Groundskeepers at clubs and schools spend half a day on each pitch with string and a hand-pushed marker.
We want a battery-powered sports field line marking robot that paints a stored layout by itself, guided by satellite positioning.

1. Volume: 1,000 a year.
2. Paint lines 50 to 150 mm wide on turf mown to about 25 mm, within 20 mm of their plotted place. No wheel may run in the fresh line.
3. Carry one paint jug as our customers buy it: 20.8 litres, 27 kg of paint, 322 x 185 mm in plan, 424 mm high over the handle, DIN 51 neck.
4. Work for 4 hours on a charge and drive at 1.2 m/s or faster. The battery comes out by hand, for charging indoors.
5. With a full jug, climb a 10 % slope and stay put on it when stopped. Keep its pull where the ground differs by 50 mm between left and right.
6. Between lines, carry the marking gear at least 40 mm clear of the ground. That gear must come off without tools for rinsing.
7. Pass a gate and fit a small van: at most 1,250 mm long, 950 mm wide and 650 mm high. At most 65 kg empty, for two people to lift.
8. Stop by itself when it touches a person or a post, ahead or behind, and have a stop button within easy reach. With a flat battery, one person must be able to push it off the pitch.
9. Live with rain, sun, wet grass, spilt paint and a garden hose.
10. Work with our existing base station (868 MHz) and tablets (2.4 GHz).
11. We are a sheet-metal and machining shop. No steel moulds or casting dies for this product, and our deburring tumbler takes nothing longer than 300 mm.

## Design

**Where the line comes from**

The 20 mm on the line's place governs the layout, so I start at the nozzle. A robot that steers by the difference of its wheel speeds turns about a point on its driven axle's line. If the nozzle sits on that line, a heading error moves it along the painted line and hardly across it. With the nozzle 406 mm to the side, 1° of error gives 406 x sin 1° = 7 mm along and under 0.1 mm across. A nozzle 300 mm behind the axle would wander 5 mm sideways for the same degree.

The obvious place is the centre, between the driven wheels. But two gearmotors lie end to end there, each reaching to 12 mm from the centreline, so a central nozzle would have to move off the axle's line. I put it outside the right wheel instead. The tyre's outer face is at 285 mm and the edge of a 150 mm line at 331 mm, so the tread passes 46 mm from wet paint. The satellite antenna stands on the centreline, 7 mm ahead of the axle. It is 521 mm up, so 1° of side tilt shifts it 9 mm; the navigation computer has an inertial unit to correct that.

**Four wheels on a pitch that isn't flat**

Four driven wheels would skid in every turn and tear the turf. I drive two 300 mm pneumatic wheels in front and let two 200 mm casters trail in the same tracks, 480 mm apart. A single rear caster would be simpler, but would put twice the load on one 50 mm tread in soft ground.

Four wheels on a stiff frame lift one off a hump, so the casters hang on a beam that rocks on a central pin. A 50 mm difference over 480 mm is 6°, and the beam has 8° each way before it meets notches in the bay's sides. It is 60 x 40 x 3 aluminium box. I allow half the full weight on the casters, about 205 N each; three times that in a bump, at 240 mm from the pin, gives 148 N m and 22 MPa, against a fatigue strength of about 95 MPa for 6061-T6.

**Drive**

Full, the robot weighs 83 kg, or 814 N. I take rolling drag on wet grass as a tenth of that, 81 N, and a 10 % slope adds another 81 N. Two wheels of 150 mm radius then need 12 N m each. A 250 W motor at 3,000 rpm gives 0.8 N m, and a 30:1 planetary gearbox makes that 22 N m after losses, with 40 N m for short peaks. I count on 89 of the wheels' 100 rpm, which is 1.4 m/s.

The gearbox has a hollow keyed output and carries no wheel load. A 20 mm stainless axle runs in two 6204 bearings in a turned housing on the chassis wall. The tyre's middle lies only 7 mm outside the outer bearing's middle. With 750 N on the wheel in a bump and half that sideways at the ground, the outer bearing sees 750 x 39/32 + 375 x 150/32 = 2.7 kN, against a static rating of about 6.5 kN.

Each motor has a spring-applied brake of 1 N m, which is 30 N m at the wheel. That holds the slope, but it also locks a dead robot. One pull knob on the left wall therefore opens both brakes through cables, and a switch on each release keeps its motor from driving meanwhile.

**The jug sets the body**

The jug is 424 mm high. On a deck above the electronics box, whose lid is at 285 mm, it would reach 709 mm and break the 650 mm limit. So it stands in a bay whose floor is 95 mm above the ground, and its handle ends at 519 mm. The bay is 194 mm wide and 329 mm long where the jug stands, and the step behind it leans back to lead the jug in. Of the jug's weight, 49 % falls on the driven wheels.

The bay's sides, 3 mm sheet, are also the beams that tie the rear casters to the front. They are welded into a folded 4 mm tub, whose walls take the drive housings directly; a tube frame would need plates for those and a separate tray against spray. The chassis sheet is 5052, which folds and welds well, powder coated after welding.

The cover has compound facets and stands in the sun. With no steel moulds allowed, I vacuum form it from ASA over a male tool, with 3° of draft at the skirt, and rout the openings. Small sheet pieces that hands meet are tumbled; edges within reach on longer ones are chamfered on the router.

**Sprayer**

Two 160 mm discs run on the turf and bound the paint, and a 90° cone nozzle sprays between them. Its width is twice its height over the grass, so 50 to 150 mm needs the tip 50 to 100 mm above the ground. It slides from 45 to 100 mm. The discs slide along a cross shaft, with thumb screws that stop at 50 and 150 mm.

One actuator lifts everything. It raises the nozzle arm, and after 5° a bar through that arm picks up the disc arms. Upward the discs float, so a bump under them doesn't load the actuator. About 1.4 kg at 150 mm is 2.1 N m, or 41 N at the 50 mm lever; the actuator gives 150 N and its screw locks itself. At full lift the discs have turned nearly 19° and stand 50 mm off the ground.

The module hangs from a folded hood by two hand knobs, and the hood bolts to a 20 x 50 mm aluminium bar across the nose. A steady 300 N push forwards at the nozzle, as from a post leaned on in reverse, 286 mm beyond the last screw, gives 86 N m and 31 MPa at that screw's hole, where the bar yields at about 240 MPa. The blow itself is another matter: at 1.4 m/s the full robot carries 81 J, and I have still to size bar, hood and knobs for that.

**Power, stopping and leads**

The pack is 25.9 V and 25 Ah. It slides down a four-sided well onto a floating connector, an index plunger locks it, and it lifts out with its lid. Drivers, computer, receiver, radio modem and safety relay share one gasketed box on rubber mounts above the motors. Valve, antennas, stop button and contact edges plug into its front.

The stop button and two contact edges open a safety relay, which cuts pump, valve and lift, drops the brakes, takes off the drivers' torque and opens the drive contactor. The front bumper also runs across ahead of the sprayer.

Paint goes from jug through strainer and pump to the valve by 8 mm hose. Two ties hold the hose and the lift's lead under the cross bar, 20 and 15 mm from the right tyre. There is no purge branch: the line is primed and rinsed through the valve with the tip off.

**Building it**

The chassis is welded and coated, then takes the cross bar and front bumper. Each drive is built on the bench and slides through an 81 mm hole in the tub's wall; the casters go in as a finished beam. Rear bumper, battery dock, pump, controls and electronics box follow. Then come shell, hood, sprayer, battery and jug. With the jug and battery out and the valve's lead unplugged at both ends, six screws free the shell for service.

**Check against the brief**

- Volume: 1,000 a year isn't shown; it needs the times for welding, forming and assembly, set against the shop's hours.
- Line width: met, 50 to 150 mm. At 150 mm the tip is at its top setting, so grass over 25 mm narrows the widest line.
- Line within 20 mm: to be tested. Wheels out of the line: met on straights, by 46 mm. On left-hand curves under about 2.3 m radius the right caster would swing into a wide line, so the navigation computer drives those the other way round, with the line on the inside. At a line's end it drives on about 0.6 m before it turns on the spot, or a caster would sweep across the paint. Crossings are open: where the halfway line meets the centre circle, the wheels must run over whichever was painted first, so the painting order and drying time must be settled before release.
- Jug: met, 322 x 185 mm in a bay of 329 x 194 mm.
- Speed: met, 1.4 m/s. Battery out by hand: met, about 4.7 kg with lid and handle, once the plunger is pulled.
- Four hours: to be tested on ordinary work, where my mean draw of 160 W needs 640 of about 650 Wh, with nothing left for cold or age. Missed in wet grass with a full jug and no pauses: 113 W at the wheels, 40 W for the pump, 24 W for the brakes and 19 W for the valve, computer, receiver and modem make 196 W before losses. The pack must grow beyond 4 x 196 = 784 Wh, by an allowance for losses, cold and age that I have still to work out; that takes a larger well and some of the 9 kg left under the weight limit.
- Slope: torque met, with 12 of 22 N m to climb and 6 of the brakes' 30 N m at each wheel to stand. Grip to be tested: the driven tyres must hold 81 N for the slope and 41 N for the casters' drag, which is 0.3 of half the weight.
- Uneven ground: met, 67 mm across the track.
- Lift: met, 50 mm. Off without tools: met, with two knobs, two plugs and a push-in hose; the sprayer's own edge will add a third plug.
- Size: met, 1,097 x 847 x 575 mm. Mass: met, 56 kg, with hand holes in both bumpers.
- Stop on touch: missed until sensors slow the robot beforehand, the edges cushion and the sprayer has one of its own. Ahead, the edge spans the full width: its face ends 513 mm right of the centreline, and the sprayer reaches 512 mm with the discs at their widest. An edge ending at 499 mm would leave the last 13 mm bare. Behind, the rear edge ends 314 mm from the centreline, so the sprayer is unguarded in reverse. It needs a contact edge of its own behind the discs, carried by the module's frame and not by the hood, where it would bar the module's way out to the rear. I have still to work out a bracket that clears the discs as they lift and float, and the lead's way to the relay. The edges are 13 mm thick and don't cushion. The brakes' 400 N stops 83 kg from 1.4 m/s in 0.2 m at best, and wet grass that grips with 200 N makes it 0.4 m. Sensors ahead and behind, whose kind, range and places I have still to work out, must slow it to 0.3 m/s before it touches anyone, which leaves 83 x 0.3² / (2 x (200 - 81)) = 0.03 m down a 10 % slope. Thicker, softer edges must take up that and the relay's delay, at the cost of some length.
- Stop button: met, on top just ahead of the jug. Pushing by one person: release provided, force to be tested.
- Weather and hose: to be tested.
- Radio links: aerials for both bands fitted, range to be tested.
- Tooling: met, with no steel mould or casting die.

I haven't yet drawn the larger pack, the sprayer's own edge, or the sensors and softer edges into the model below. All of them hold up its release: the pack for the four hours, the rest for people's safety.

design.py (build123d, millimetres) builds the pieces and their assembly, and ends with product, the parts list, where each made piece names the folder of its shop programs. Its other words: bodies: what moves as one, the first standing still; joins: how the copies of a body hold; joints: a tree, each at 0 in the pose drawn; flexible: thin and springy; stops: copies that meet at the end of a range; loops: pins that close a linkage; couples: gears, screws, belts and cables; rolls: how it runs on the floor; cables: drawn only; order: each copy with the way it comes from, and how far; show: about six seconds of the product at work; along: threaded on before the wire is fixed; in_place: wound, tied or threaded where it sits; carries: the load of its use; yearly: how many are made in a year; spec: the ratings, loads, sizes and flows of such a product; aside: pushed off its place meanwhile; drives: what moves each axis; tools: tool points with their payload; unit: two parts of one bought reducer or screw. Part 1 of 4:

FILE: design.py
"""Sports field line marking robot: two driven wheels, two casters on a rocking beam, and a lifting sprayer on the right. It drives toward +y."""
import functools
import math

from build123d import *


# Sheet and holes
BEND_R = {2: 2, 3: 4, 4: 5}  # inside radius for each thickness
EDGE_BREAK = 0.3  # cut edges that a hand meets are chamfered or tumbled by this much
CLEAR = {3: 3.4, 4: 4.5, 5: 5.5, 6: 6.6, 8: 9, 12: 12.5}
CLINCH_HOLE, CLINCH_D, CLINCH_H = 8.7, 11, 4  # M6 clinch nut
STANDOFF_D, STANDOFF_H, STANDOFF_THREAD = 4.2, 10, 4
SOCKET_D, SOCKET_DEPTH, LEAD_PLUG_L = 8, 7, 30  # M8 connector, IEC 61076-2-104
SOCKETS = {"M8": (10, SOCKET_D, 13, 3), "M12": (16, 12, 20, 4), "power": (20, 20, 26, 12)}  # panel thread, plug's thread, flange, its height; M12 to IEC 61076-2-101
CABLE_PLUGS = {"M8": (SOCKET_D, 12.5, 37), "M12": (12, 15, 42)}  # thread, body, length
SMA_D, SMA_FACE, SMA_PLUG_L = 6.35, 9, 14  # SMA, 1/4-36
POWER_LEAD = (40, 0, 20)  # where the cable leaves the angled plug
GLAND_HOLE, PANEL_PLAY = 16.2, 0.2

# Shell
SHELL_T, CREASE_R, LIP_R = 3, 32, 8
RIM_X, RIM_Z, SKIRT_Z, DRAFT = 298, 249, 288, 3
TOP_Z, RIDGE_X, ROOF_ANGLE = 575, 112, 35
FALL_Y, FALL_ANGLE, FALL_R = 115, 12, 800  # the back falls toward the tail
SHOULDER_X, SHOULDER_Y, SHOULDER_TAPER = 224, 194, 0.02
NOSE_Y, TAIL_Y = 440, -467
BROW = (152, 430, 390)
END_FACETS = [((0, NOSE_Y, RIM_Z), (100, NOSE_Y, RIM_Z), BROW), (BROW, (0, *BROW[1:]), (0, 304, TOP_Z)), ((0, -418, 405), (100, -418, 405), (0, -372, 472))]  # the tail leans to clear the router's collet
CORNER_FACETS = [(BROW, (SHOULDER_X, SHOULDER_Y, 497), (108, 278, TOP_Z)), ((162, NOSE_Y, RIM_Z), (RIM_X, 394, RIM_Z), BROW),
                 ((100, TAIL_Y, RIM_Z), (240, -458, RIM_Z), (100, -412, 400)), ((250, -457, RIM_Z), (RIM_X, -416, RIM_Z), (215, -401, 390))]
SHELL_SCREW_Y, SHELL_SCREW_Z, SHELL_HOLE = (62, -99, -329), 265, 8
VALVE_WAY_Y, VALVE_WAY_Z = 325, 268

# Paint bay
BAY_X, BAY_T, BAY_FRONT, BAY_STEP, BAY_REAR = 97, 3, 80, -249, -441
FLOOR_Z, DECK_Z, PANEL_Z = 95, 320, 521
CORNER_X, CORNER_Y, CORNER_Z = 70, -220, 165  # the rear corners are open to clear the casters, and drain the bay
JUG_LEAD = (30, 60)  # back and down: the step's top leans back and leads the jug in
BOX_RELIEF = (270, 292)  # between these heights the sides end flush with the bay's front and have no weld, so that the electronics box can sway on its mounts
SHELF_Y, ANTENNA_Y, TABLET_AT = 275, 222, (72, 252)
RECESS_X, RECESS_R, RECESS_DRAFT = 105, 30, 1
RECESS = [(181, 600), (127, PANEL_Z + 5), (20, PANEL_Z + 5), (-358, 446), (-398, 392), (-474, 190)]  # its floor, seen from the side
OPENING_X, OPENING_Y, OPENING_R = 101, 123, 26
BAY_SIDE_TOP = [(SHELF_Y, PANEL_Z), (20, PANEL_Z), (-358, 443), (BAY_REAR, DECK_Z)]
STRIP_Y, STRIP_T = (88, 122), 1
STOP_AT, STOP_HOLE = (-50, 105), 22.3  # IEC 60947-5-1, 22 mm
KEYS_AT, KEY_HOLE = [(x, 105) for x in (-9, 23, 55)], 12.2
COUPLING_AT, COUPLING_PLATE, COUPLING_PLATE_AT, COUPLING_T = (68, -366), (48, 60), (2, -14), 2
HOSE_WAY, HOSE_WAY_D = (-382, 293), 40
POCKET_AT, POCKET_R, POCKET_WALL = (-29, -386), 34, 25  # round-ended pocket in the deck, open to the rear
JUG_W, JUG_L, JUG_H, JUG_Y, NECK_Y = 185, 322, 405, -84, 21  # holds 20.8 l
JUG_GRIP, JUG_BAR = 32, 12  # room for the fingers under the handle, and its bar
ROD_D, ROD_GRIP, ROD_WALL, ROD_RISE, ROD_BEND, ROD_REACH, ROD_ANGLE, ROD_Z = 8, 7.92, 1, 430, 24, 72, 249, 538

# Battery hatch, in the plane of the roof: x along the robot, y up the slope
HATCH_AT, HATCH_T, HATCH_RISE = (-161, -70), 3, 0.5
HATCH_FRAME, HATCH_LID = (158, 126), (134, 118)
HATCH_PLAY, LID_SEAL_W, LID_SEAL_T, LID_SEAL_SET = 3, 5, 4, 3  # the lid overlaps the frame, and the pack's weight squeezes the foam between them by a quarter
NUT_STRIP, NUT_STRIP_T, NUT_STRIPS_X, NUT_STRIP_HOLES = (12, 97), 4, (-72, 72), (-43, 43)
HATCH_SCREWS = [(u, v) for u in NUT_STRIPS_X for v in NUT_STRIP_HOLES]
HANDLE_SCREWS, HANDLE_PIN = [(u, -38) for u in (-53, 0, 53)], -25
LID_SCREWS = [(-25, 8), (25, 8)]
BATTERY, BATTERY_AT, BATTERY_Z, BATTERY_WAY = (56, 104), (-152, -71), 93, (64, 112, 10)
BATTERY_LEAD = (6, 20)  # in and up: the pack's tapered foot finds frame and well
WELL_PLAY, WELL_GAP, WELL_WAY = 1, 9, (-19, 15, 50)  # the well guides the pack on four sides, up to just under the roof
DOCK_SCREWS, DOCK_PLUG, DOCK_FLOAT = [(0, -35), (0, 35)], (16, 40, 12), 1.5  # the contacts float further than the well's play, and take no side load
LATCH_Z, LATCH_BOSS, LATCH_D, LATCH_THREAD, LATCH_PIN, LATCH_TRAVEL = 180, (40, 16.5), 12, 20, 6, 6  # an index plunger under the left wing locks the pack on its dock

# Chassis
TUB_T, TUB_X, TUB_Z, TUB_FRONT, TUB_REAR, WALL_Z = 4, 185, 75, 367, -160, 218
WING_Z, WING_FRONT, TONGUE_FRONT, TONGUE_REAR, TONGUE_Z = 228, 66, 76, -345, (250, 280)
ARCH, ARCH_W, ARCH_T = [(63, 229), (135, 315), (295, 315), (364, 228)], 90, 2  # wheel arches, 14 clear of the tread
ARCH_WALL = [(72, 250), (132, 321), (298, 321), (TUB_FRONT, 234)]  # the tub's wall closes each arch inboard
STRUT_Y, STRUT_H = -286, 20
CROSS_Z, CROSS_SIZE, CROSS_T, CROSS_HOLE_Y = 180, 30, 3, 17
OUTRIGGER, OUTRIGGER_X, OUTRIGGER_Z, OUTRIGGER_SCREWS = (20, 50), (-150, 498), 209, (-120, -40, 40, 120)
PUMP_AT, PUMP_FEET = (141, -20), [(x, y) for x in (-22, 22) for y in (-52, 52)]
FRONT_WAY, EDGE_WAY, GROMMET_HOLE = (162, 125), (-162, 125), 20
DRAINS, DRAIN_D = [(0, -130), (0, 330)], 9
CLIPS_Y, CLIP_Z, CLIP_H = (-360, -160, 40), 340, 6
HOSE_TIES_X, HOSE_D, LIFT_LEAD_D = (205, 275), 8, 4  # two ties hold the pressure hose and the lift's lead under the outrigger, clear of the right tyre
HOSE_TIE_W, HOSE_TIE_T, HOSE_TIE_HEAD = 4.8, 1.3, (7.9, 8, 5.6)
RADIO_AT, RADIO_HOLE = (-235, 30), 12.2

# Bumpers
BUMPER_T, RAIL_T, RAIL_H, EDGE_T, PAD, PAD_T = 4, 8, 25, 13, (27, 15), 2
FRONT_Z, FRONT_APEX, FRONT_R, FRONT_ARCS = 145, 531, 557, (35, 23.5, 30)  # left of the apex, right of it, and the hollow in front of the sprayer, which covers the discs at their widest
REAR_Z, REAR_APEX, REAR_R, REAR_ARC = 235, -524, 875, 20.5
FRONT_INNER = [(300, 400), (246, 428), (252, 449), (236, 456), (230, 441), (188, 468), (146, 474)]
REAR_INNER = [(297, -447), (262, -461), (219, -464), (219, -420), (102, -420), (102, BAY_REAR - 1)]
FRONT_HAND = [(22, 485), (115, 485), (115, 505), (22, 517)]
REAR_HAND = [(31, -477), (122, -477), (122, -497), (31, -505)]
TIE_SLOT, FRONT_SLOTS, REAR_SLOTS = (14, 4), (-33, -16.5, 0, 16.5), (-19, -9.5, 0, 9.5, 19)
GUARD_SLOTS = [(258, 463, -20), (368, 437, -9), (471, 432, 2)]
FRONT_SCREWS, FRONT_SCREW_Z = (-120, -45, 45, 120), 112
POST_D, POST_TAB, POST_TAP, POST_DRILL = 20, 22, 16, 20  # ties the sprayer's guard to the outrigger
FRONT_LEAD, REAR_LEAD, LEAD_DROP, LEAD_HOLE = 106.5, 286.7, 17, 6  # the contact edges' leads pass through the rails
REAR_LEAD_HOLES = [(s * 247, -472) for s in (-1, 1)]  # the rear edge's lead comes up through the right one
REAR_SCREWS = [(-84, -465), (84, -465), (-150, -434), (150, -434)]
CARRIER_T, CARRIER_X, CARRIER_REAR = 8, 168, -476

# Wheel drive; z runs outward from the tub's wall
AXLE_Y, TYRE_D, TYRE_W, TRACK, BEAD_D = 215, 300, 90, 480, 152
RATIO, GEAR_D, GEAR_PCD, MOTOR_PCD, FLANGE_PCD, WHEEL_PCD = 30, 80, 70, 66, 104, 70
DRIVE_BEARINGS, FLANGE_T, HOUSING_L = (9, 41), 10, 65
HOUSING_OUT = [(28.5, HOUSING_L), (29, 64.5), (29, FLANGE_T), (59, FLANGE_T), (59.5, 9.5)]
HOUSING_RIM = [(59, 0), (59.5, 0.5)]
HOUSING_IN = [(30.5, 0), (30, 0.5), (30, 3), (24, 3), (23.5, 3.5), (23.5, 55.2), (20, 55.2), (20, 64.5), (20.5, HOUSING_L)]  # pilot 60 H7, 6204 seats, seal seat
HOUSING_GROOVE = (49.5, 7.15, 1.85)  # DIN 472: diameter, start, width
AXLE_ENDS, AXLE_COLLAR, KEYS_Z, KEY_DEPTH = (-32, 101), (26, 23, 41), (-16.5, 86), 3.5  # DIN 6885
AXLE_D, AXLE_SEAT, AXLE_SEAT_ENDS = 20, 20.01, (8, 71)  # 6204 seats, k5
AXLE_SLIP, AXLE_TAP, AXLE_DRILL = 19.98, 21, 26  # gearbox and hub slide on
HUB_Z, HUB_L, HUB_FLANGE_T, HUB_KEYWAY = 72, 30, 8, 12.8
HUB_IN = [(10.51, 0), (10.01, 0.5), (10.01, HUB_L)]  # 20 H7
HUB_OUT = [(19, HUB_L), (19.95, 29), (19.95, HUB_FLANGE_T), (44, HUB_FLANGE_T), (44.5, 7.5)]
HUB_RIM = [(44, 0), (44.5, 0.5)]
BRAKE_CAM, BRAKE_LEVER, BRAKE_REST, BRAKE_THROW, BRAKE_ANCHOR = (-145, 5), 34.5, 290, 25, (-17.5, -33)  # hand release: start and width of its cam ring, lever, angles, the sheath's seat
RELEASE_Y, RELEASE_L, RELEASE_ROD, RELEASE_TRAVEL = 10, 45, 35, 15  # a pull knob beside the battery latch opens both brakes, so that a dead robot can be pushed

# Casters
CASTER_Y, TRAIL, ROCK = -325, 50, 8
BEAM_Z, BEAM_L, BEAM_W, BEAM_H, BEAM_T, BEAM_R, SADDLE_GAP = 243, 536, 60, 40, 3, 4, 63
SWIVEL_BORE, BUSH_BORE, PIN_D = 45, 22, 15
SWIVEL_Z, SWIVEL_L, SWIVEL_BEARINGS = 219, 49, (221, 256)
SWIVEL_OUT = [(21.7, SWIVEL_L), (22.48, 48), (22.48, 4), (26.5, 4), (27, 3.5)]
SWIVEL_RIM = [(26.5, 0), (27, 0.5)]
SWIVEL_LOWER = [(18, 0), (17.49, 0.5), (17.49, 13), (15, 13)]  # 6202 seat, 35 N7
SWIVEL_UPPER = [(18, SWIVEL_L), (17.49, 48.5), (17.49, 37), (15, 37)]
SWIVEL_GROOVE = (42.5, 44.5, 1.85)  # DIN 471
CROWN_Z, CROWN_T, CROWN_Y, FORK_GAP, LEG_T = 208, 8, (-26, 24), 59, 5
STEM_D = 14.99  # 6202 seats, g6
STEM_JOURNAL = [(7, 55), (STEM_D / 2, 54.5), (STEM_D / 2, 5), (10, 5), (10, 3), (13.5, 3)]
STEM_SPIGOT = [(7.4, -7), (7.9, -6.5), (7.9, 0), (13.5, 0)]
STEM_GROOVE = (14.3, 51.1, 1.1)  # DIN 471
PIN_PROFILE = [(6.5, 76), (7.48, 75), (7.48, 0), (9.5, 0)]
PIN_HEAD, PIN_GROOVE = 4, (14.3, 71.9, 1.1)
BUSH = (22.05, PIN_D + 0.03, 62.4)  # outside, bore, length
CASTER_SLEEVE = (19.8, 12.2, FORK_GAP)
SWIVEL_SPACER = (19.5, 15.25, 24)

# Sprayer; x is counted from the middle of the line
LINE_X, LINE_W, LINE_RANGE = 406, 125, (50, 150)
HOOD_T, HOOD_Z, HOOD_X, HOOD_REAR, HOOD_NOTCH = 3, 250, (-106, 100), 246, (-28, 83, 262)
HOOD_SCREWS, KNOBS_Y = (-66, 30), (281, 347)
SEAT_T, SEAT_SCREWS = 6, [(-69, 350), (69, 350), (44, 273), (75, 273)]
FRAME_T, FRAME_X, FRAME_Y = 4, 92, (250, 369)
LUG, LUG_SCREWS = 20, (258, 362)
PIVOT_Y, PIVOT_Z, LIFT = 365, 120, 24
SHAFT_D, SHAFT_L, FLAT_AT, SHAFT_GROOVE, LIFT_BUSH_D = 15, 203, 6, (14.3, 97.5, 1.1), 17
SHAFT_PLAY = 0.1  # comes off the shaft, which stays free in its pressed-in bushes when they swell in the wet
ARM_W, ARM_H, ARM_Y, CARRIER_Y, ARM_BORE = 20, 30, (-94, 15), (-38, 15), SHAFT_D
ARM_GROOVE = (12, 10.2, 1.35)  # DIN 6799; a clip at each side keeps the nozzle arm in the middle
FLOAT = (-5, 31.5)  # the discs run on the turf: 13 down they lie on the lift bar, 84 up they meet the frame
LIFT_BAR_D, LIFT_BAR_L, LIFT_BAR_Y, LIFT_BAR_HOLE = 8, 180, -64, 8.1
GRASS_H, TIP_RANGE = 25, (45, 100)  # the tip of the 90 degree cone is set half the line's width above the grass
SPIGOT_D, SPIGOT_L, CAP_GRIP, TIP_L, FILTER_T = 16, 20, 10, 12, 1  # M16 x 1.5, whose 14.4 core passes the tip's flange
VALVE_H, COIL_H, INLET = 25, 42, (-15, 40, 14)
HOLDER_W, HOLDER_T, HOLDER_SCREWS = 20, 3, [(31, 5.5), (31, 19.5)]
LEVER, ACTUATOR_L, STROKE = 50, 107, 20
DISC_D, DISC_T, DISC_RISE, DISC_PCD, DISC_HOLE = 160, 2, 15, 27, 18.2
DISC_ARM_X, DISC_ARM_T, DISC_ARM_SCREWS = 72, 6, (-16, -30)
COUNTERSINK, FLAT_HEAD = 12, 11.2  # ISO 10642 M5
DISC_HUB = [(8.5, -DISC_T), (9, 0.5 - DISC_T), (9, 0), (17.25, 0), (17.25, 5), (16.75, 5.5)]
STUB_D, STUB_L, STUB_HEAD, DISC_WASHER = 12, 8.2, (16, 3), (6.4, 18, 1.6)

# Electronics box, about its own middle
BOX_T, BOX_HALF, BOX_H, BOX_FLANGE, BOX_Y, BOX_Z = 2, 120, 80, 138, 226, 200
BOX_RIM_T, BOX_LID_T = 4, 3
GASKET_T, GASKET_SET, GASKET_HOLE, BOX_NUT_D = 3, 2, 7.5, 7.1  # the lid seats on the nuts' barrels, with the foam squeezed by a third
SEAL_T = 1  # bonded washers
MOUNT_PITCH, MOUNT_H, MOUNT_THREAD = 200, 20, 6  # each screw ends short of the bottom of its mount's thread
BOX_MOUNTS = [(x * MOUNT_PITCH / 2, y * MOUNT_PITCH / 2) for y in (-1, 1) for x in (-1, 1)]
BOX_SCREWS = [p for a in (-130, 130) for b in (-70, 70) for p in ((a, b), (b, a))]
GLANDS = {"left motor": (-1, 57), "right motor": (1, 57), "lift": (1, 19), "pump": (1, -95)}  # side, y; these leads have their plug at the far end
VENT_AT, POWER_AT, GLANDS_Z = (-1, -19), (-1, -95), 40
SOCKETS_X, SOCKETS_Z = {"front edge": -90, "stop": -58, "radio": -24, "satellite": 2, "tablet": 28, "rear edge": 60, "valve": 90}, 52  # in the box's front
UNITS = {"left driver": (-62, 55), "right driver": (62, 55), "relay": (-62, -12), "contactor": (-62, -58), "fuse": (-62, -95), "modem": (-6, -85)}
UNIT_SCREWS = [(-14, 0), (14, 0)]
BOARDS = {"output": ((62, -38), (80, 100)), "computer": ((0, 66), (56, 85)), "receiver": ((-5, -18), (40, 64))}  # middle, size
BOARD_T, BOARD_INSET = 1.6, 4.5
BOARD_PLUGS = {"supply": (-32, -24), "pump": (33, -22), "valve": (33, -4), "brakes": (33, 14), "lift": (14, 45), "link": (-33, 5)}

# Parallel key and caster wheel
PARALLEL_KEY_B = 6  # width
PARALLEL_KEY_H = 6  # height
PARALLEL_KEY_L = 25  # length over the round ends
PARALLEL_KEY_CHAMFER = 0.3  # chamfer of the long edges
WHEEL_D = 200  # diameter over the tread
WHEEL_W = 50  # tread width
WHEEL_HUB = 58  # hub length, between the fork's cheeks
WHEEL_BORE = 20  # bore for the axle
WHEEL_ROLLERS = 12  # rollers, 0 for a plain bush
WHEEL_SEAT = 30  # bearing's outside diameter
WHEEL_BOSS = 43  # hub diameter
WHEEL_RIM = 158  # diameter under the tread
WHEEL_WALL = 5.0  # thickness of web, ribs and rim
WHEEL_RIBS = 8  # ribs a side

UP = (Align.CENTER, Align.CENTER, Align.MIN)
DOWN = (Align.CENTER, Align.CENTER, Align.MAX)
SIDES = (-1, 1)
TUB_FLOOR = TUB_Z + TUB_T
NOSE_WALL = TUB_FRONT + TUB_T
SEAT_Z = HOOD_Z - HOOD_T - SEAT_T
LUG_Z = SEAT_Z - FRAME_T - LUG / 2
CROSS_L = 2 * (TUB_X - TUB_T)
BOX_INSIDE = BOX_HALF - BOX_T
POST_AT = (LINE_X, NOSE_WALL + OUTRIGGER[0] / 2)
GUARD_POST = (POST_D, CLEAR[8], OUTRIGGER_Z - OUTRIGGER[1] / 2 - FRONT_Z)
LID_GAP = HATCH_T + LID_SEAL_SET
POCKET_Z = DECK_Z - BAY_T - POCKET_WALL
POCKET_LEG = POCKET_AT[1] - BAY_REAR - BAY_T - BEND_R[BAY_T]
DISC_Z = DISC_D / 2
TIP_Z = GRASS_H + LINE_W / 2
VALVE_Z = TIP_Z + TIP_L + FILTER_T + SPIGOT_L
HOLDER_Y = ARM_Y[0] + HOLDER_W / 2
TIED_SLOPE = HOSE_D / (2 * OUTRIGGER[0] - HOSE_D)  # hose and lead lie side by side in the wedge between bar and tie
TIED_HOSE, TIED_LEAD = ((NOSE_WALL + d / 2 / TIED_SLOPE, OUTRIGGER_Z - (OUTRIGGER[1] + d) / 2) for d in (HOSE_D, LIFT_LEAD_D))


def tan(degrees):
    return math.tan(math.radians(degrees))


def polar(centre, r, degrees):
    return (centre[0] + r * math.cos(math.radians(degrees)), centre[1] + r * math.sin(math.radians(degrees)))


def bolt_circle(pcd, count, start=0):
    return [polar((0, 0), pcd / 2, start + 360 * k / count) for k in range(count)]


def mirrored(points):
    return [(-p[0], *p[1:]) for p in reversed(points)]


def shifted(points, by):
    return [(x + by[0], y + by[1]) for x, y in points]


def board_holes(name):
    w, l = BOARDS[name][1]
    return [(x * (w / 2 - BOARD_INSET), y * (l / 2 - BOARD_INSET)) for x in SIDES for y in SIDES]


def outline(points, radius=0):
    """A polygon with rounded corners."""
    with BuildSketch() as sketch:
        Polygon(*points, align=None)
        if radius:
            fillet(sketch.vertices(), radius)
    return sketch.sketch


def span(x0, x1, y0, y1, radius=0):
    return outline([(x0, y0), (x1, y0), (x1, y1), (x0, y1)], radius)


def circles(points, d):
    with BuildSketch() as sketch:
        with Locations(*points):
            Circle(d / 2)
    return sketch.sketch


def half_section(points, radius=0):
    """(radius, z) points of a round piece, ready to revolve about z."""
    return Plane.XZ * outline(points, radius)


def ring_section(inside, outside, z, width):
    return Plane.XZ * span(inside / 2, outside / 2, z, z + width)


def blind_m8(top, tapped, drilled):
    return half_section([(0, top), (4, top), (4, top - tapped), (3.4, top - tapped), (3.4, top - drilled), (0, top - drilled - 3.4 * tan(31))])


def sleeve_profile(outside, bore, length, lead=0.5):
    r, b = outside / 2, bore / 2
    return [(b, 0), (r - lead, 0), (r, lead), (r, length - lead), (r - lead, length), (b, length)]


def folded(path, t):
    """The section of a sheet of thickness t, bent along its middle line."""
    points = [Vector(*p) for p in path]
    ways = [(b - a).normalized() for a, b in zip(points, points[1:])]
    left, right, bends = [], [], []
    for p, before, after in zip(points, ways[:1] + ways, ways + ways[-1:]):
        out = Vector(0, 0, 1).cross(before + after) * (t / 2 / (1 + before.dot(after)))
        left.append(p + out)
        right.append(p - out)
        turn = before.cross(after).Z
        if abs(turn) > 0.01:
            bends += [(p + out, BEND_R[t] + t * (turn < 0)), (p - out, BEND_R[t] + t * (turn > 0))]
    with BuildSketch() as sketch:
        Polygon(*left, *reversed(right), align=None)
        for corner, radius in bends:
            fillet(sketch.vertices().sort_by_distance(corner)[0], radius)
    return sketch.sketch


# ---- Shell


def ridge_z(y):
    level = FALL_Y + FALL_R * tan(FALL_ANGLE / 2)
    if y < level - FALL_R * math.sin(math.radians(FALL_ANGLE)):
        return TOP_Z - (FALL_Y - y) * tan(FALL_ANGLE)
    return TOP_Z - FALL_R + math.sqrt(FALL_R**2 - max(level - y, 0) ** 2)


def roof_z(x, y):
    return ridge_z(y) - (abs(x) - RIDGE_X) * tan(ROOF_ANGLE)


def skirt_x(z):
    return RIM_X - (z - RIM_Z) * tan(DRAFT)


HATCH = Plane((*HATCH_AT, roof_z(*HATCH_AT)), x_dir=(0, -1, -tan(FALL_ANGLE)), z_dir=(-tan(ROOF_ANGLE), -tan(FALL_ANGLE), 1)).offset(HATCH_RISE)
VALVE_WAY = Plane((skirt_x(VALVE_WAY_Z), VALVE_WAY_Y, VALVE_WAY_Z), x_dir=(0, 1, 0), z_dir=(1, 0, tan(DRAFT)))
SKIRT_SEATS = [Plane((s * skirt_x(SHELL_SCREW_Z), y, SHELL_SCREW_Z), x_dir=(0, 1, 0), z_dir=(s, 0, tan(DRAFT))) for s in SIDES for y in SHELL_SCREW_Y]
SKIRT_BACK = SHELL_T + 0.1  # from the skirt's face to the tub's flange


def facet(a, b, c):
    normal = (Vector(b) - Vector(a)).cross(Vector(c) - Vector(a))
    return Plane(a, z_dir=normal if normal.dot(Vector(a) - Vector(0, 0, RIM_Z)) > 0 else -normal)


@functools.cache
def shell_core():
    """The faceted body, one crease radius inside the skin."""
    with BuildPart() as core:
        for y in range(-480, 481, 60):
            shoulder = SHOULDER_X - max(SHOULDER_Y - y, 0) * SHOULDER_TAPER
            half = [(skirt_x(RIM_Z - 90), RIM_Z - 90), (skirt_x(SKIRT_Z), SKIRT_Z), (shoulder, roof_z(shoulder, y)), (RIDGE_X, ridge_z(y))]
            with BuildSketch(Plane.XZ.offset(-y)):
                Polygon(*half, *mirrored(half), align=None)
                offset(amount=-CREASE_R, kind=Kind.INTERSECTION)
        loft()
        for corners in END_FACETS + CORNER_FACETS + [mirrored(c) for c in CORNER_FACETS]:
            split(bisect_by=facet(*corners).offset(-CREASE_R), keep=Keep.BOTTOM)
    return core.part


def bay_recess(grow):
    with BuildPart() as recess:
        with BuildSketch(Plane.YZ) as side:
            Polygon(*RECESS, (-520, RECESS[-1][1]), (-520, RECESS[0][1]), align=None)
            fillet([side.vertices().sort_by_distance((*p, 0))[0] for p in RECESS[2:-1]], 40)
            if grow:
                offset(amount=grow, kind=Kind.INTERSECTION)
        extrude(amount=150, both=True)
        for s in SIDES:
            split(bisect_by=Plane((s * (RECESS_X + grow), 0, RIM_Z), z_dir=(s, 0, -tan(RECESS_DRAFT))), keep=Keep.BOTTOM)
        fillet([e for e in recess.edges() if e.center().Y > RECESS[1][0] + 8 and abs(e.center().X) > BAY_X], RECESS_R + grow)
        fillet([e for e in recess.edges() if e.bounding_box().max.Z < RECESS[1][1] + 1 and e.center().Z > RIM_Z], 4 + grow)
    return recess.part


@functools.cache
def shell_body(inset):
    """The solid under the skin; one wall further in, it is the forming tool."""
    with BuildPart() as body:
        add(shell_core())
        offset(amount=CREASE_R - inset, kind=Kind.ARC)
        add(bay_recess(inset), mode=Mode.SUBTRACT)
        lip = body.edges(Select.NEW)
        split(bisect_by=Plane.XY.offset(RIM_Z - 20))
        fillet([e for e in body.edges() if abs((e @ 0.5).X) < RECESS_X + 12 and any(n.distance_to(e @ 0.5) < 0.001 for n in lip)], LIP_R - inset)
    return body.part


def make_shell():
    with BuildPart() as shell:
        add(shell_body(0))
        split(bisect_by=Plane.XY.offset(RIM_Z))
        add(shell_body(SHELL_T), mode=Mode.SUBTRACT)
        extrude(span(-OPENING_X, OPENING_X, -600, OPENING_Y, OPENING_R), TOP_Z, mode=Mode.SUBTRACT)
        with BuildSketch():
            with Locations(BATTERY_AT):
                RectangleRounded(*BATTERY_WAY)
        extrude(amount=TOP_Z, mode=Mode.SUBTRACT)
        with Locations(*SKIRT_SEATS):
            Cylinder(SHELL_HOLE / 2, 4 * SHELL_T, mode=Mode.SUBTRACT)
        with Locations(VALVE_WAY):
            Cylinder(GROMMET_HOLE / 2, 4 * SHELL_T, mode=Mode.SUBTRACT)
        extrude(HATCH * circles(HATCH_SCREWS, CLEAR[5]), 2 * SHELL_T, both=True, mode=Mode.SUBTRACT)
    return shell.part


def battery_way(play, rise):
    """The corners of the pack's upright way, in a plane so far above the roof."""
    plane = HATCH.offset(rise)
    corners = shifted([(x * (BATTERY[0] / 2 + play), y * (BATTERY[1] / 2 + play)) for x, y in ((-1, -1), (1, -1), (1, 1), (-1, 1))], BATTERY_AT)
    return [tuple(plane.to_local_coords(plane.intersect(Axis((*p, 0), (0, 0, 1)))))[:2] for p in corners]


LID_SEAL = [(battery_way(HATCH_PLAY + w, HATCH_T + LID_SEAL_SET / 2), 8 + w) for w in (LID_SEAL_W, 0)]  # corners and radius, outside and inside


def make_hatch_frame():
    with BuildPart() as frame:
        with BuildSketch():
            RectangleRounded(*HATCH_FRAME, 3)
        extrude(amount=HATCH_T)
        extrude(outline(battery_way(HATCH_PLAY, HATCH_T / 2), 8), HATCH_T, mode=Mode.SUBTRACT)
        with Locations(*HATCH_SCREWS):
            Hole(CLEAR[4] / 2)
    return frame.part


def make_lid_gasket():
    with BuildPart() as gasket:
        extrude(outline(*LID_SEAL[0]), LID_SEAL_T)
        extrude(outline(*LID_SEAL[1]), LID_SEAL_T, mode=Mode.SUBTRACT)
    return gasket.part


def make_nut_strip():
    """Takes two of the hatch frame's screws, and spreads their load under the shell."""
    with BuildPart() as strip:
        with BuildSketch():
            RectangleRounded(*NUT_STRIP, 3)
        extrude(amount=NUT_STRIP_T)
        with Locations(*[(0, v) for v in NUT_STRIP_HOLES]):
            Hole(4 / 2)
    return strip.part


def make_battery_lid():
    with BuildPart() as lid:
        with BuildSketch():
            RectangleRounded(*HATCH_LID, 4)
        extrude(amount=HATCH_T)
        with Locations(*HANDLE_SCREWS):
            Hole(3 / 2)
        with Locations(*LID_SCREWS):
            Hole(CLEAR[4] / 2)
    return lid.part


def make_handle_base():
    with BuildPart() as base:
        half = [(59, -44), (59, -30), (42, -30), (42, 35)]
        extrude(outline(half + mirrored(half), 1), 5)
        with Locations(*HANDLE_SCREWS):
            Hole(CLEAR[3] / 2)
        extrude(circles(LID_SCREWS, 10), 3, mode=Mode.SUBTRACT)
        extrude(Plane.YZ * circles([(HANDLE_PIN, 2.5)], 2.5), 54, both=True)
    return base.part


def make_handle_bail():
    with BuildPart() as bail:
        extrude(span(-58, 58, HANDLE_PIN - 20, 54, 5), 5)
        extrude(span(-43, 43, HANDLE_PIN - 30, 36, 1), 5, mode=Mode.SUBTRACT)
        extrude(span(-34, 34, 50, 60, 3), 5, mode=Mode.SUBTRACT)  # finger notch
        extrude(Plane.YZ * span(HANDLE_PIN - 2.5, 60, 0, 5, 2.49), 60, both=True, mode=Mode.INTERSECT)
        extrude(Plane.YZ * circles([(HANDLE_PIN, 2.5)], 2.6), 54.3, both=True, mode=Mode.SUBTRACT)
    return bail.part


# ---- Chassis


def make_tub():
    inset = (SKIRT_BACK + TUB_T / 2) / math.cos(math.radians(DRAFT))
    wall, wing = TUB_X - TUB_T / 2, WING_Z - TUB_T / 2
    half = [(wall, TUB_Z + TUB_T / 2), (wall, wing), (skirt_x(wing) - inset, wing), (skirt_x(TONGUE_Z[1]) - inset, TONGUE_Z[1])]
    tongue = [(skirt_x(z) - inset, z) for z in TONGUE_Z]
    with BuildPart() as tub:
        extrude(Plane.XZ.offset(-TUB_FRONT) * folded(mirrored(half) + half, TUB_T), TUB_FRONT - TUB_REAR)
        extrude(Plane.YZ * span(TONGUE_FRONT, NOSE_Y, WALL_Z, TOP_Z), RIM_X, both=True, mode=Mode.SUBTRACT)  # room for the tyres
        extrude(Plane.YZ * span(WING_FRONT, NOSE_Y, WALL_Z - 2, TOP_Z), TUB_X + ARCH_W, both=True, mode=Mode.SUBTRACT)
        for s in SIDES:
            extrude(Plane.YZ.offset(s * wall) * outline([(ARCH_WALL[0][0], WALL_Z - 2), *ARCH_WALL, (TUB_FRONT, WALL_Z - 2)]), TUB_T / 2, both=True)
        for path in (tongue, mirrored(tongue)):
            extrude(Plane.XZ.offset(-TUB_REAR) * folded(path, TUB_T), TUB_REAR - TONGUE_REAR)
        with BuildSketch(Plane.YZ):
            with Locations((AXLE_Y, TYRE_D / 2)):
                Circle(GEAR_D / 2 + 0.5)
                with PolarLocations(FLANGE_PCD / 2, 4, 45):
                    Circle(CLINCH_HOLE / 2)
        extrude(amount=TUB_X, both=True, mode=Mode.SUBTRACT)
        with Locations(*SKIRT_SEATS):
            Cylinder(CLINCH_HOLE / 2, 20, mode=Mode.SUBTRACT)
        for points, d in ((DRAINS, DRAIN_D), (shifted(PUMP_FEET, PUMP_AT), CLEAR[6]), (shifted(DOCK_SCREWS, BATTERY_AT), CLEAR[4])):
            extrude(circles(points, d), TUB_FLOOR, mode=Mode.SUBTRACT)
        extrude(circles([RADIO_AT], RADIO_HOLE), WING_Z, mode=Mode.SUBTRACT)
        for y, d in ((BATTERY_AT[1], LATCH_D + 2), (RELEASE_Y, GLAND_HOLE)):
            extrude(Plane.YZ * circles([(y, LATCH_Z)], d), -TUB_X, mode=Mode.SUBTRACT)
    return tub.part


def make_wheel_arch():
    with BuildPart() as arch:
        extrude(Plane.YZ * folded(ARCH, ARCH_T), ARCH_W / 2, both=True)
    return arch.part


def make_tail_strut():
    """Props the tub's tongue, which carries the shell's rear screw, against the bay."""
    inset = (SKIRT_BACK + TUB_T) / math.cos(math.radians(DRAFT))
    top, low = TONGUE_Z[1] - 1, TONGUE_Z[1] - 1 - STRUT_H
    with BuildPart() as strut:
        extrude(outline([(BAY_X + BAY_T, low), (skirt_x(low) - inset, low), (skirt_x(top) - inset, top), (BAY_X + BAY_T, top)]), TUB_T)
    return strut.part


def make_tub_front():
    with BuildPart() as wall:
        extrude(span(-TUB_X, TUB_X, TUB_Z, OUTRIGGER_Z + OUTRIGGER[1] / 2, 9), TUB_T)
        with Locations(*[(x, OUTRIGGER_Z) for x in OUTRIGGER_SCREWS], *[(x, FRONT_SCREW_Z) for x in FRONT_SCREWS]):
            Hole(CLEAR[8] / 2)
        with Locations(FRONT_WAY, EDGE_WAY):
            Hole(GROMMET_HOLE / 2)
    return wall.part


def make_tub_rear():
    half = [(TUB_X, TUB_Z), (TUB_X, WALL_Z), (BAY_X + BAY_T + 0.3, WALL_Z), (BAY_X + BAY_T + 0.3, FLOOR_Z - 9)]
    with BuildPart() as wall:
        extrude(outline(half + mirrored(half), 3), TUB_T)
    return wall.part


def make_bay_side():
    stop = BEAM_Z + (BAY_X + BAY_T) * tan(ROCK) + BEAM_H / 2 / math.cos(math.radians(ROCK))  # the beam meets the notch's top
    front, back, keel, ledge = CASTER_Y + SADDLE_GAP / 2, CASTER_Y - SADDLE_GAP / 2, 195, REAR_Z - BUMPER_T - CARRIER_T
    with BuildPart() as side:
        extrude(outline([(TUB_REAR + 1, FLOOR_Z - 6), (TUB_REAR + 1, TUB_FLOOR), (BAY_FRONT + 6, TUB_FLOOR), (BAY_FRONT + 6, 420), (SHELF_Y, PANEL_Z - 20), *BAY_SIDE_TOP,
                         (BAY_REAR, ledge), (CARRIER_REAR + 4, ledge), (CARRIER_REAR + 4, keel + 12), (BAY_REAR, keel), (back, keel), (back, stop), (front, stop), (front, keel),
                         (BAY_STEP - BAY_T, keel), (BAY_STEP - BAY_T, CORNER_Z), (CORNER_Y, CORNER_Z - 25), (CORNER_Y, FLOOR_Z - 6)]), BAY_T)
        extrude(span(BAY_FRONT + BAY_T, BOX_Y, *BOX_RELIEF, 2), BAY_T, mode=Mode.SUBTRACT)
        with Locations(HOSE_WAY):
            Hole(HOSE_WAY_D / 2)
    return side.part


def make_bay_front():
    """The bay's front wall, bent over to carry the controls and, as its ground plane, the satellite antenna."""
    y, z = BAY_FRONT + BAY_T / 2, PANEL_Z - BAY_T / 2
    with BuildPart() as wall:
        extrude(Plane.YZ * folded([(y, TUB_FLOOR), (y, z), (SHELF_Y, z)], BAY_T), BAY_X, both=True)
        for points, d in (([STOP_AT], STOP_HOLE), (KEYS_AT, KEY_HOLE), ([(0, ANTENNA_Y)], GLAND_HOLE), ([TABLET_AT], RADIO_HOLE)):
            extrude(circles(points, d), PANEL_Z, mode=Mode.SUBTRACT)
    return wall.part


def pocket_plan(r, leg):
    with BuildSketch() as plan:
        Circle(r)
        Rectangle(2 * r, leg, align=(Align.CENTER, Align.MAX))
    return plan.sketch


def make_bay_floor():
    """The jug's floor, the step behind it, the rear deck and the tail wall."""
    h = BAY_T / 2
    step = [(BAY_STEP - h, FLOOR_Z - h), (BAY_STEP - h, DECK_Z - h - JUG_LEAD[1]), (BAY_STEP - h - JUG_LEAD[0], DECK_Z - h)]
    path = [(BAY_FRONT, FLOOR_Z - h), *step, (BAY_REAR + h, DECK_Z - h), (BAY_REAR + h, REAR_Z)]
    with BuildPart() as floor:
        extrude(Plane.YZ * folded(path, BAY_T), BAY_X, both=True)
        extrude(circles([COUPLING_AT], GLAND_HOLE), DECK_Z, mode=Mode.SUBTRACT)
        extrude(Pos(*POCKET_AT, POCKET_Z) * pocket_plan(POCKET_R, POCKET_AT[1] - BAY_REAR), DECK_Z - POCKET_Z, mode=Mode.SUBTRACT)
        for s in SIDES:
            extrude(span(s * CORNER_X, s * BAY_X, BAY_STEP - BAY_T, CORNER_Y), CORNER_Z, mode=Mode.SUBTRACT)
        extrude(Plane.XZ.offset(-BAY_REAR) * span(-13, 13, REAR_Z - 20, BEAM_Z + 13, 6), -BAY_T, mode=Mode.SUBTRACT)  # way in for the beam pin
    return floor.part


def make_pocket_wall():
    with BuildPart() as wall:
        extrude(pocket_plan(POCKET_R + BAY_T, POCKET_LEG), POCKET_WALL)
        extrude(pocket_plan(POCKET_R, POCKET_LEG), POCKET_WALL, mode=Mode.SUBTRACT)
    return wall.part


def make_pocket_floor():
    with BuildPart() as floor:
        extrude(pocket_plan(POCKET_R + BAY_T, POCKET_LEG + BEND_R[BAY_T]), BAY_T)
    return floor.part


def make_beam_saddle():
    y = (SADDLE_GAP + TUB_T) / 2
    with BuildPart() as saddle:
        extrude(Plane.YZ * folded([(-y, -18), (-y, 42), (y, 42), (y, -18)], TUB_T), BAY_X, both=True)
        extrude(Plane.XZ * circles([(0, 0)], PIN_D), SADDLE_GAP, both=True, mode=Mode.SUBTRACT)
    return saddle.part


def well_height(x, y):
    return roof_z(BATTERY_AT[0] + x, BATTERY_AT[1] + y) - WELL_GAP - TUB_FLOOR


def make_battery_well():
    x, y = ((size + BAY_T) / 2 + WELL_PLAY for size in BATTERY)
    wall, bend = TUB_T - TUB_X - BATTERY_AT[0], BEND_R[BAY_T] + BAY_T / 2
    rear, front = (well_height(x - bend, s * (y - bend)) for s in SIDES)
    with BuildPart() as well:
        extrude(folded([(wall, -y), (x, -y), (x, y), (wall, y)], BAY_T), front)
        extrude(Plane.YZ * outline([(-2 * y, rear), (bend - y, rear), (y - bend, front), (-2 * y, front)]), BATTERY[0], both=True, mode=Mode.SUBTRACT)
        for s, top in zip(SIDES, (rear, front)):
            extrude(Plane.XZ.offset(-s * y) * outline([(wall, well_height(wall, s * (y - bend))), (x - bend, top), (wall, top)]), BAY_T, both=True, mode=Mode.SUBTRACT)
        extrude(Plane.XZ * span(*WELL_WAY[:2], -10, WELL_WAY[2], 6), BATTERY[1], both=True, mode=Mode.SUBTRACT)  # passes the dock's plug, stands clear of its cable, and drains
        extrude(Plane.XZ * outline([(wall, 0), (wall + 6, 0), (wall, 6)]), BATTERY[1], both=True, mode=Mode.SUBTRACT)  # clears the tub's bend
    return well.part


def make_well_side():
    """The well's fourth side, above the tub's wall."""
    x, y, bend = TUB_T - BAY_T - TUB_X - BATTERY_AT[0], BATTERY[1] / 2 + WELL_PLAY + BAY_T, BEND_R[TUB_T] + TUB_T
    foot = WING_Z - TUB_FLOOR - bend + math.sqrt(bend**2 - (bend - BAY_T) ** 2)  # stands on the wing's bend
    with BuildPart() as side:
        extrude(outline([(-y, foot), (y, foot), (y, well_height(x, y)), (-y, well_height(x, -y))], 2), BAY_T)
    return side.part


def make_latch_boss():
    with BuildPart() as boss:
        Cylinder(LATCH_BOSS[0] / 2, LATCH_BOSS[1], align=UP)
        Hole(LATCH_D / 2)
    return boss.part


def make_latch_body():
    with BuildPart() as body:
        Cylinder(LATCH_D / 2, LATCH_THREAD, align=DOWN)
        chamfer(body.edges().group_by(Axis.Z)[0], 0.9)
        extrude(hexagon(14), 7)
        Hole(LATCH_PIN / 2 + 0.03)
    return body.part


def make_latch_plunger():
    r, tip = LATCH_PIN / 2, -LATCH_THREAD - LATCH_TRAVEL
    with BuildPart() as plunger:
        revolve(half_section([(0, tip), (r - 0.5, tip), (r, tip + 0.5), (r, 7.3), (7.8, 7.3), (7.8, 15), (12.5, 21.5), (12.5, 25), (7, 30), (0, 31.3)]), Axis.Z)
    return plunger.part


def make_cross_member():
    with BuildPart() as angle:
        extrude(Plane.YZ * outline([(0, 0), (CROSS_SIZE, 0), (CROSS_SIZE, CROSS_T), (CROSS_T, CROSS_T), (CROSS_T, CROSS_SIZE), (0, CROSS_SIZE)]), CROSS_L / 2, both=True)
        with Locations(*[(s * MOUNT_PITCH / 2, CROSS_HOLE_Y) for s in SIDES]):
            Hole(CLINCH_HOLE / 2)
    return angle.part


def make_rear_carrier():
    half = [(CARRIER_X, CARRIER_REAR), (CARRIER_X, REAR_INNER[3][1]), *REAR_INNER[4:]]
    with BuildPart() as carrier:
        extrude(outline(half + mirrored(half), 2), CARRIER_T)
        with Locations(*REAR_SCREWS):
            Hole(6 / 2)
    return carrier.part


def make_outrigger():
    with BuildPart() as bar:
        extrude(span(*OUTRIGGER_X, -OUTRIGGER[1] / 2, OUTRIGGER[1] / 2), OUTRIGGER[0] / 2, both=True)
        with Locations(*[(x, 0) for x in OUTRIGGER_SCREWS], *[(LINE_X + x, 0) for x in HOOD_SCREWS]):
            Hole(8 / 2)
        post = Plane((LINE_X, -OUTRIGGER[1] / 2, 0), z_dir=(0, -1, 0))
        revolve(post * blind_m8(0, POST_TAP, POST_DRILL), Axis(post.origin, post.z_dir), mode=Mode.SUBTRACT)
    return bar.part


# ---- Bumpers

FRONT_CENTRE, REAR_CENTRE = (0, FRONT_APEX - FRONT_R), (0, REAR_APEX + REAR_R)
HOLLOW_R = FRONT_R + 2 * RAIL_T
HOLLOW_CENTRE = polar(FRONT_CENTRE, FRONT_R + HOLLOW_R, 90 - FRONT_ARCS[1])
FRONT_LEAD_WAY, REAR_LEAD_WAY = (Plane((*polar(centre, r + RAIL_T, a), -LEAD_DROP), z_dir=polar((0, 0), 1, a)) for centre, r, a in ((FRONT_CENTRE, FRONT_R, FRONT_LEAD), (REAR_CENTRE, REAR_R, REAR_LEAD)))


def front_arcs(out):
    """Three points on each arc of the front edge, so far outside the plate."""
    left, right, hollow = FRONT_ARCS
    return [[polar(FRONT_CENTRE, FRONT_R + out, 90 + a) for a in (left, 0, -right)], [polar(HOLLOW_CENTRE, HOLLOW_R - out, 270 - right + a) for a in (0, hollow / 2, hollow)]]


def rear_arcs(out):
    return [[polar(REAR_CENTRE, REAR_R + out, 270 + a) for a in (-REAR_ARC, 0, REAR_ARC)]]


def band(arcs, inner, outer):
    with BuildSketch() as sketch:
        with BuildLine():
            for arc in arcs(inner) + arcs(outer):
                ThreePointArc(*arc)
            for end in (0, -1):
                Line(arcs(inner)[end][end], arcs(outer)[end][end])
        make_face()
    return sketch.sketch


def make_front_bumper():
    arcs, tongue, root = front_arcs(0), FRONT_INNER[-1][0], NOSE_WALL + 20
    guard = FRONT_INNER[0][1]
    tab = [(LINE_X + s * POST_TAB / 2, y) for s, y in ((1, guard), (1, NOSE_WALL), (-1, NOSE_WALL), (-1, guard))]
    with BuildPart() as bumper:
        with BuildSketch():
            with BuildLine():
                for arc in arcs:
                    ThreePointArc(*arc)
                Polyline(arcs[1][2], (arcs[1][2][0], guard), *tab, *FRONT_INNER, (tongue, root), (-tongue, root), *mirrored(FRONT_INNER), arcs[0][0])
            make_face()
            with Locations(*[Location(polar(FRONT_CENTRE, FRONT_R - 7, 90 - a), -a) for a in FRONT_SLOTS], *[Location((x, y), a) for x, y, a in GUARD_SLOTS]):
                SlotOverall(*TIE_SLOT, mode=Mode.SUBTRACT)
        extrude(amount=-BUMPER_T)
        y = NOSE_WALL + BUMPER_T / 2
        extrude(Plane.YZ * folded([(root, -BUMPER_T / 2), (y, -BUMPER_T / 2), (y, -50)], BUMPER_T), tongue, both=True)  # flange
        extrude(Plane.XZ.offset(-y) * circles([(x, FRONT_SCREW_Z - FRONT_Z) for x in FRONT_SCREWS], CLEAR[8]), BUMPER_T, both=True, mode=Mode.SUBTRACT)
        for hand in (FRONT_HAND, mirrored(FRONT_HAND)):
            extrude(outline(hand, 9), -BUMPER_T, mode=Mode.SUBTRACT)
        extrude(circles([POST_AT], CLEAR[8]), -BUMPER_T, mode=Mode.SUBTRACT)
    return bumper.part


def make_rear_bumper():
    arc = rear_arcs(0)[0]
    with BuildPart() as bumper:
        with BuildSketch() as plan:
            with BuildLine():
                ThreePointArc(*arc)
                Polyline(arc[2], *REAR_INNER, *mirrored(REAR_INNER), arc[0])
            make_face()
            for corner, radius in zip(REAR_INNER, (8, 60, 5)):
                fillet([plan.vertices().sort_by_distance((s * corner[0], corner[1], 0))[0] for s in SIDES], radius)
            with Locations(*[Location(polar(REAR_CENTRE, REAR_R - 7, 270 + a), a) for a in REAR_SLOTS]):
                SlotOverall(*TIE_SLOT, mode=Mode.SUBTRACT)
        extrude(amount=-BUMPER_T)
        for hand in (REAR_HAND, mirrored(REAR_HAND)):
            extrude(outline(hand, 9), -BUMPER_T, mode=Mode.SUBTRACT)
        with Locations(*REAR_SCREWS):
            Hole(CLEAR[6] / 2)
        with Locations(*REAR_LEAD_HOLES):
            Hole(LEAD_HOLE / 2)
    return bumper.part


def make_front_rail():
    with BuildPart() as rail:
        extrude(band(front_arcs, 0, RAIL_T), -RAIL_H)
        with Locations(FRONT_LEAD_WAY):
            Hole(LEAD_HOLE / 2)
    return rail.part

def make_rear_rail():
    with BuildPart() as rail:
        extrude(band(rear_arcs, 0, RAIL_T), -RAIL_H)
        with Locations(REAR_LEAD_WAY):
            Hole(LEAD_HOLE / 2)
    return rail.part


def make_guard_post():
    with BuildPart() as post:
        revolve(half_section(sleeve_profile(*GUARD_POST)), Axis.Z)
    return post.part


def make_contact_edge(arcs):
    with BuildPart() as edge:
        extrude(band(arcs, RAIL_T, RAIL_T + EDGE_T), -RAIL_H)
        fillet([edge.edges().sort_by_distance((*arc[1], z))[0] for arc in arcs(RAIL_T + EDGE_T) for z in (0, -RAIL_H)], 7)
    return edge.part


def make_bumper_pad():
    with BuildPart() as pad:
        with BuildSketch():
            SlotOverall(*PAD)
        extrude(amount=PAD_T)
        Hole(CLEAR[6] / 2)
    return pad.part


# ---- Wheel drives

MOTOR_SOCKET = Plane((39, 0, -104), x_dir=(0, 0, 1), z_dir=(1, 0, 0))  # sunk, so that the gearmotor passes through the tub's wall
MOTOR_LEAD = (42, 0, 24)  # where the cable leaves the angled plug


def make_bearing_housing():
    with BuildPart() as housing:
        revolve(half_section(HOUSING_IN + HOUSING_OUT + HOUSING_RIM[::-1]), Axis.Z)
        revolve(ring_section(0, *HOUSING_GROOVE), Axis.Z, mode=Mode.SUBTRACT)
        with Locations(*bolt_circle(GEAR_PCD, 4), *bolt_circle(FLANGE_PCD, 4, 45)):
            Hole(CLEAR[6] / 2)
    return housing.part


def axle_end(k):
    """From the inner (0) or the outer (1) end to the collar."""
    end, seat, shoulder, lead = AXLE_ENDS[k], AXLE_SEAT_ENDS[k], AXLE_COLLAR[k + 1], -SIDES[k]
    return [(AXLE_D / 2 - 0.5, end), (AXLE_SLIP / 2, end + lead), (AXLE_SLIP / 2, seat - lead / 2), (AXLE_SEAT / 2, seat), (AXLE_SEAT / 2, shoulder), (AXLE_COLLAR[0] / 2, shoulder)]


def make_axle():
    with BuildPart() as axle:
        revolve(half_section([(0, AXLE_ENDS[0]), *axle_end(0), *axle_end(1)[::-1], (0, AXLE_ENDS[1])]), Axis.Z)
        with BuildSketch(Plane.YZ.offset(AXLE_D / 2 - KEY_DEPTH)):
            with Locations(*[(0, z) for z in KEYS_Z]):
                SlotOverall(PARALLEL_KEY_L, PARALLEL_KEY_B, rotation=90)
        extrude(amount=PARALLEL_KEY_B, mode=Mode.SUBTRACT)
        revolve(blind_m8(AXLE_ENDS[1], AXLE_TAP, AXLE_DRILL), Axis.Z, mode=Mode.SUBTRACT)
    return axle.part


def make_wheel_hub():
    with BuildPart() as hub:
        revolve(half_section(HUB_IN + HUB_OUT + HUB_RIM[::-1]), Axis.Z)
        extrude(span(0, HUB_KEYWAY, -PARALLEL_KEY_B / 2, PARALLEL_KEY_B / 2), HUB_L, mode=Mode.SUBTRACT)
        with PolarLocations(WHEEL_PCD / 2, 4, 45):
            Hole(8 / 2)
    return hub.part


def make_gearbox_housing():
    r = GEAR_D / 2
    with BuildPart() as housing:
        revolve(half_section([(17.55, 2.8), (29.5, 2.8), (29.98, 2.3), (29.98, 0), (r, 0), (r, -16), (r - 1, -17), (r - 1, -52), (r, -53), (r, -66), (25, -66), (25, -63),
                              (10.05, -63), (10.05, -44.3), (27.5, -44.3), (27.5, -19.8), (17.55, -19.8)]), Axis.Z)
        extrude(circles(bolt_circle(GEAR_PCD, 4), 6), -13, mode=Mode.SUBTRACT)
        extrude(Plane.XY.offset(-66) * circles(bolt_circle(MOTOR_PCD, 4, 45), 5), 12, mode=Mode.SUBTRACT)
    return housing.part


def make_gearbox_output():
    with BuildPart() as output:
        revolve(half_section([(0, -36.8), (27, -36.8), (27, -20), (17.5, -20), (17.5, 2.5), (AXLE_D / 2 + 0.01, 2.5), (AXLE_D / 2 + 0.01, -33), (0, -33)]), Axis.Z)
        extrude(Plane.XY.offset(-33) * span(0, HUB_KEYWAY, -PARALLEL_KEY_B / 2, PARALLEL_KEY_B / 2), 40, mode=Mode.SUBTRACT)
    return output.part


def make_gearbox_sun():
    with BuildPart() as sun:
        revolve(half_section([(0, -37), (27, -37), (27, -44.1), (10, -44.1), (10, -62.5), (5.5, -62.5), (5.5, -46), (0, -46)]), Axis.Z)
        extrude(Plane.XY.offset(-46) * span(4.5, 6, -4, 4), -15)  # drives from the flat on the motor's shaft
    return sun.part


def make_motor_stator():
    with BuildPart() as stator:
        revolve(half_section([(5.55, -63.5), (24.98, -63.5), (24.98, -66), (39, -66), (39, -125), (38, -126), (4.05, -126), (4.05, -118), (24.5, -118), (24.5, -74), (5.55, -74)]), Axis.Z)
        for z in range(-114, -74, 6):
            revolve(ring_section(74, 80, z, 2), Axis.Z, mode=Mode.SUBTRACT)
        extrude(circles(bolt_circle(MOTOR_PCD, 4, 45), CLEAR[5]), -126, mode=Mode.SUBTRACT)
        with Locations(MOTOR_SOCKET):
            Cylinder(8, 9, align=DOWN, mode=Mode.SUBTRACT)
    return stator.part


def make_motor_plug():
    with BuildPart() as plug:
        revolve(half_section([(0, -8), (8, -8), (8, 0), (10, 0), (10, 12), (9, 12), (9, 32), (7, 34), (0, 34)]), Axis.Z)
        with Locations(Plane(MOTOR_LEAD, z_dir=(1, 0, 0))):
            Cylinder(7.5, MOTOR_LEAD[0], align=DOWN)
    return plug.part


def make_motor_rotor():
    with BuildPart() as rotor:
        revolve(half_section([(0, -46), (5.5, -46), (5.5, -76), (24, -76), (24, -116), (4, -116), (4, -166), (0, -166)]), Axis.Z)
        extrude(Plane.XY.offset(-46) * span(4.5, 6, -4, 4), -16, mode=Mode.SUBTRACT)
    return rotor.part


def make_motor_brake():
    x, y = BRAKE_ANCHOR
    with BuildPart() as brake:
        revolve(ring_section(8.1, 56, -155, 29), Axis.Z)
        extrude(Plane.XY.offset(BRAKE_CAM[0] - 3) * span(x, x + 4, y - 2.8, -20), BRAKE_CAM[1] + 6)  # seat of the release cable
        revolve(ring_section(50, 56.4, *BRAKE_CAM), Axis.Z, mode=Mode.SUBTRACT)
    return brake.part


def make_brake_lever():
    """The cam ring of the brake's hand release, with its lever."""
    start, width = BRAKE_CAM
    with BuildPart() as lever:
        with BuildSketch(Plane.XY.offset(start + 0.05)):
            Circle(28)
            with PolarLocations(BRAKE_LEVER - 4, 1, BRAKE_REST):
                SlotCenterToCenter(8, 6)
            Circle(25.05, mode=Mode.SUBTRACT)
        extrude(amount=width - 0.1)
    return lever.part


def make_release_body():
    with BuildPart() as body:
        revolve(half_section([(0, 0), (8, 0), (8, -14), (7, -14), (7, -RELEASE_L), (0, -RELEASE_L)]), Axis.Z)
        extrude(hexagon(20), 6)
        with Locations((0, 0, 6)):
            Hole(3.05, 42)
    return body.part


def make_release_knob():
    with BuildPart() as knob:
        revolve(half_section([(0, -RELEASE_ROD), (3, -RELEASE_ROD), (3, 6), (7, 6), (7, 28), (16, 33), (16, 40), (12, 44), (0, 44)]), Axis.Z)
    return knob.part


def make_motor_encoder():
    with BuildPart() as encoder:
        revolve(half_section([(4.05, -155), (22, -155), (22, -171), (20, -173), (0, -173), (0, -167), (4.05, -167)]), Axis.Z)
    return encoder.part


def make_wheel_rim():
    r, web = BEAD_D / 2, HUB_Z + HUB_FLANGE_T + TUB_X - TRACK / 2
    with BuildPart() as rim:
        revolve(half_section([(20.1, web), (r - 3, web), (r - 3, -38), (r + 10, -38), (r + 10, -35), (r, -35), (r, 35), (r + 10, 35), (r + 10, 38), (r - 3, 38), (r - 3, web + 4), (20.1, web + 4)]), Axis.Z)
        with PolarLocations(WHEEL_PCD / 2, 4, 45):
            Hole(CLEAR[8] / 2)
        with PolarLocations(58, 8):
            Hole(9)
    return rim.part


def make_drive_tyre():
    r, bead, w, lugs = TYRE_D / 2, BEAD_D / 2, TYRE_W / 2, 24
    with BuildPart() as tyre:
        with BuildSketch(Plane.XZ) as section:
            Polygon((bead, -35), (bead + 11, -35), (bead + 24, -w), (r, -w), (r, w), (bead + 24, w), (bead + 11, 35), (bead, 35), align=None)
            fillet(section.vertices().group_by(Axis.X)[-1], 22)
        revolve(axis=Axis.Z)
        revolve(half_section([(bead - 20, -20), (bead + 28, 7 - w), (r - 14, 7 - w), (r - 14, w - 7), (bead + 28, w - 7), (bead - 20, 20)], 14), Axis.Z, mode=Mode.SUBTRACT)
        for s in SIDES:  # staggered tread grooves
            with Locations((0, 0, s * (w / 2 + 4))):
                with PolarLocations(r, lugs, (2 + s) * 90 / lugs):
                    Box(12, 11, w, mode=Mode.SUBTRACT)
    return tyre.part


# ---- Casters


def make_caster_beam():
    with BuildPart() as beam:
        with BuildSketch(Plane.YZ):
            RectangleRounded(BEAM_W, BEAM_H, BEAM_R)
            RectangleRounded(BEAM_W - 2 * BEAM_T, BEAM_H - 2 * BEAM_T, BEAM_R - BEAM_T, mode=Mode.SUBTRACT)
        extrude(amount=BEAM_L / 2, both=True)
        with GridLocations(TRACK, 0, 2, 1):
            Hole(SWIVEL_BORE / 2)
        with Locations(Plane.XZ):
            Hole(BUSH_BORE / 2)
    return beam.part


def make_beam_bush():
    with BuildPart() as bush:
        revolve(half_section(sleeve_profile(*BUSH)), Axis.Z)
    return bush.part


def make_beam_pin():
    with BuildPart() as pin:
        revolve(half_section([(0, PIN_PROFILE[0][1]), *PIN_PROFILE, (PIN_PROFILE[-1][0], -PIN_HEAD), (0, -PIN_HEAD)]), Axis.Z)
        revolve(ring_section(PIN_GROOVE[0], 20, *PIN_GROOVE[1:]), Axis.Z, mode=Mode.SUBTRACT)
    return pin.part


def make_swivel_housing():
    with BuildPart() as housing:
        revolve(half_section(SWIVEL_LOWER + SWIVEL_UPPER[::-1] + SWIVEL_OUT + SWIVEL_RIM[::-1]), Axis.Z)
        revolve(ring_section(SWIVEL_GROOVE[0], 50, *SWIVEL_GROOVE[1:]), Axis.Z, mode=Mode.SUBTRACT)
    return housing.part


def make_swivel_spacer():
    with BuildPart() as spacer:
        revolve(half_section(sleeve_profile(*SWIVEL_SPACER)), Axis.Z)
    return spacer.part


def make_caster_stem():
    with BuildPart() as stem:
        revolve(half_section([(0, STEM_JOURNAL[0][1]), *STEM_JOURNAL, *STEM_SPIGOT[::-1], (0, STEM_SPIGOT[0][1])]), Axis.Z)
        revolve(ring_section(STEM_GROOVE[0], 20, *STEM_GROOVE[1:]), Axis.Z, mode=Mode.SUBTRACT)
    return stem.part
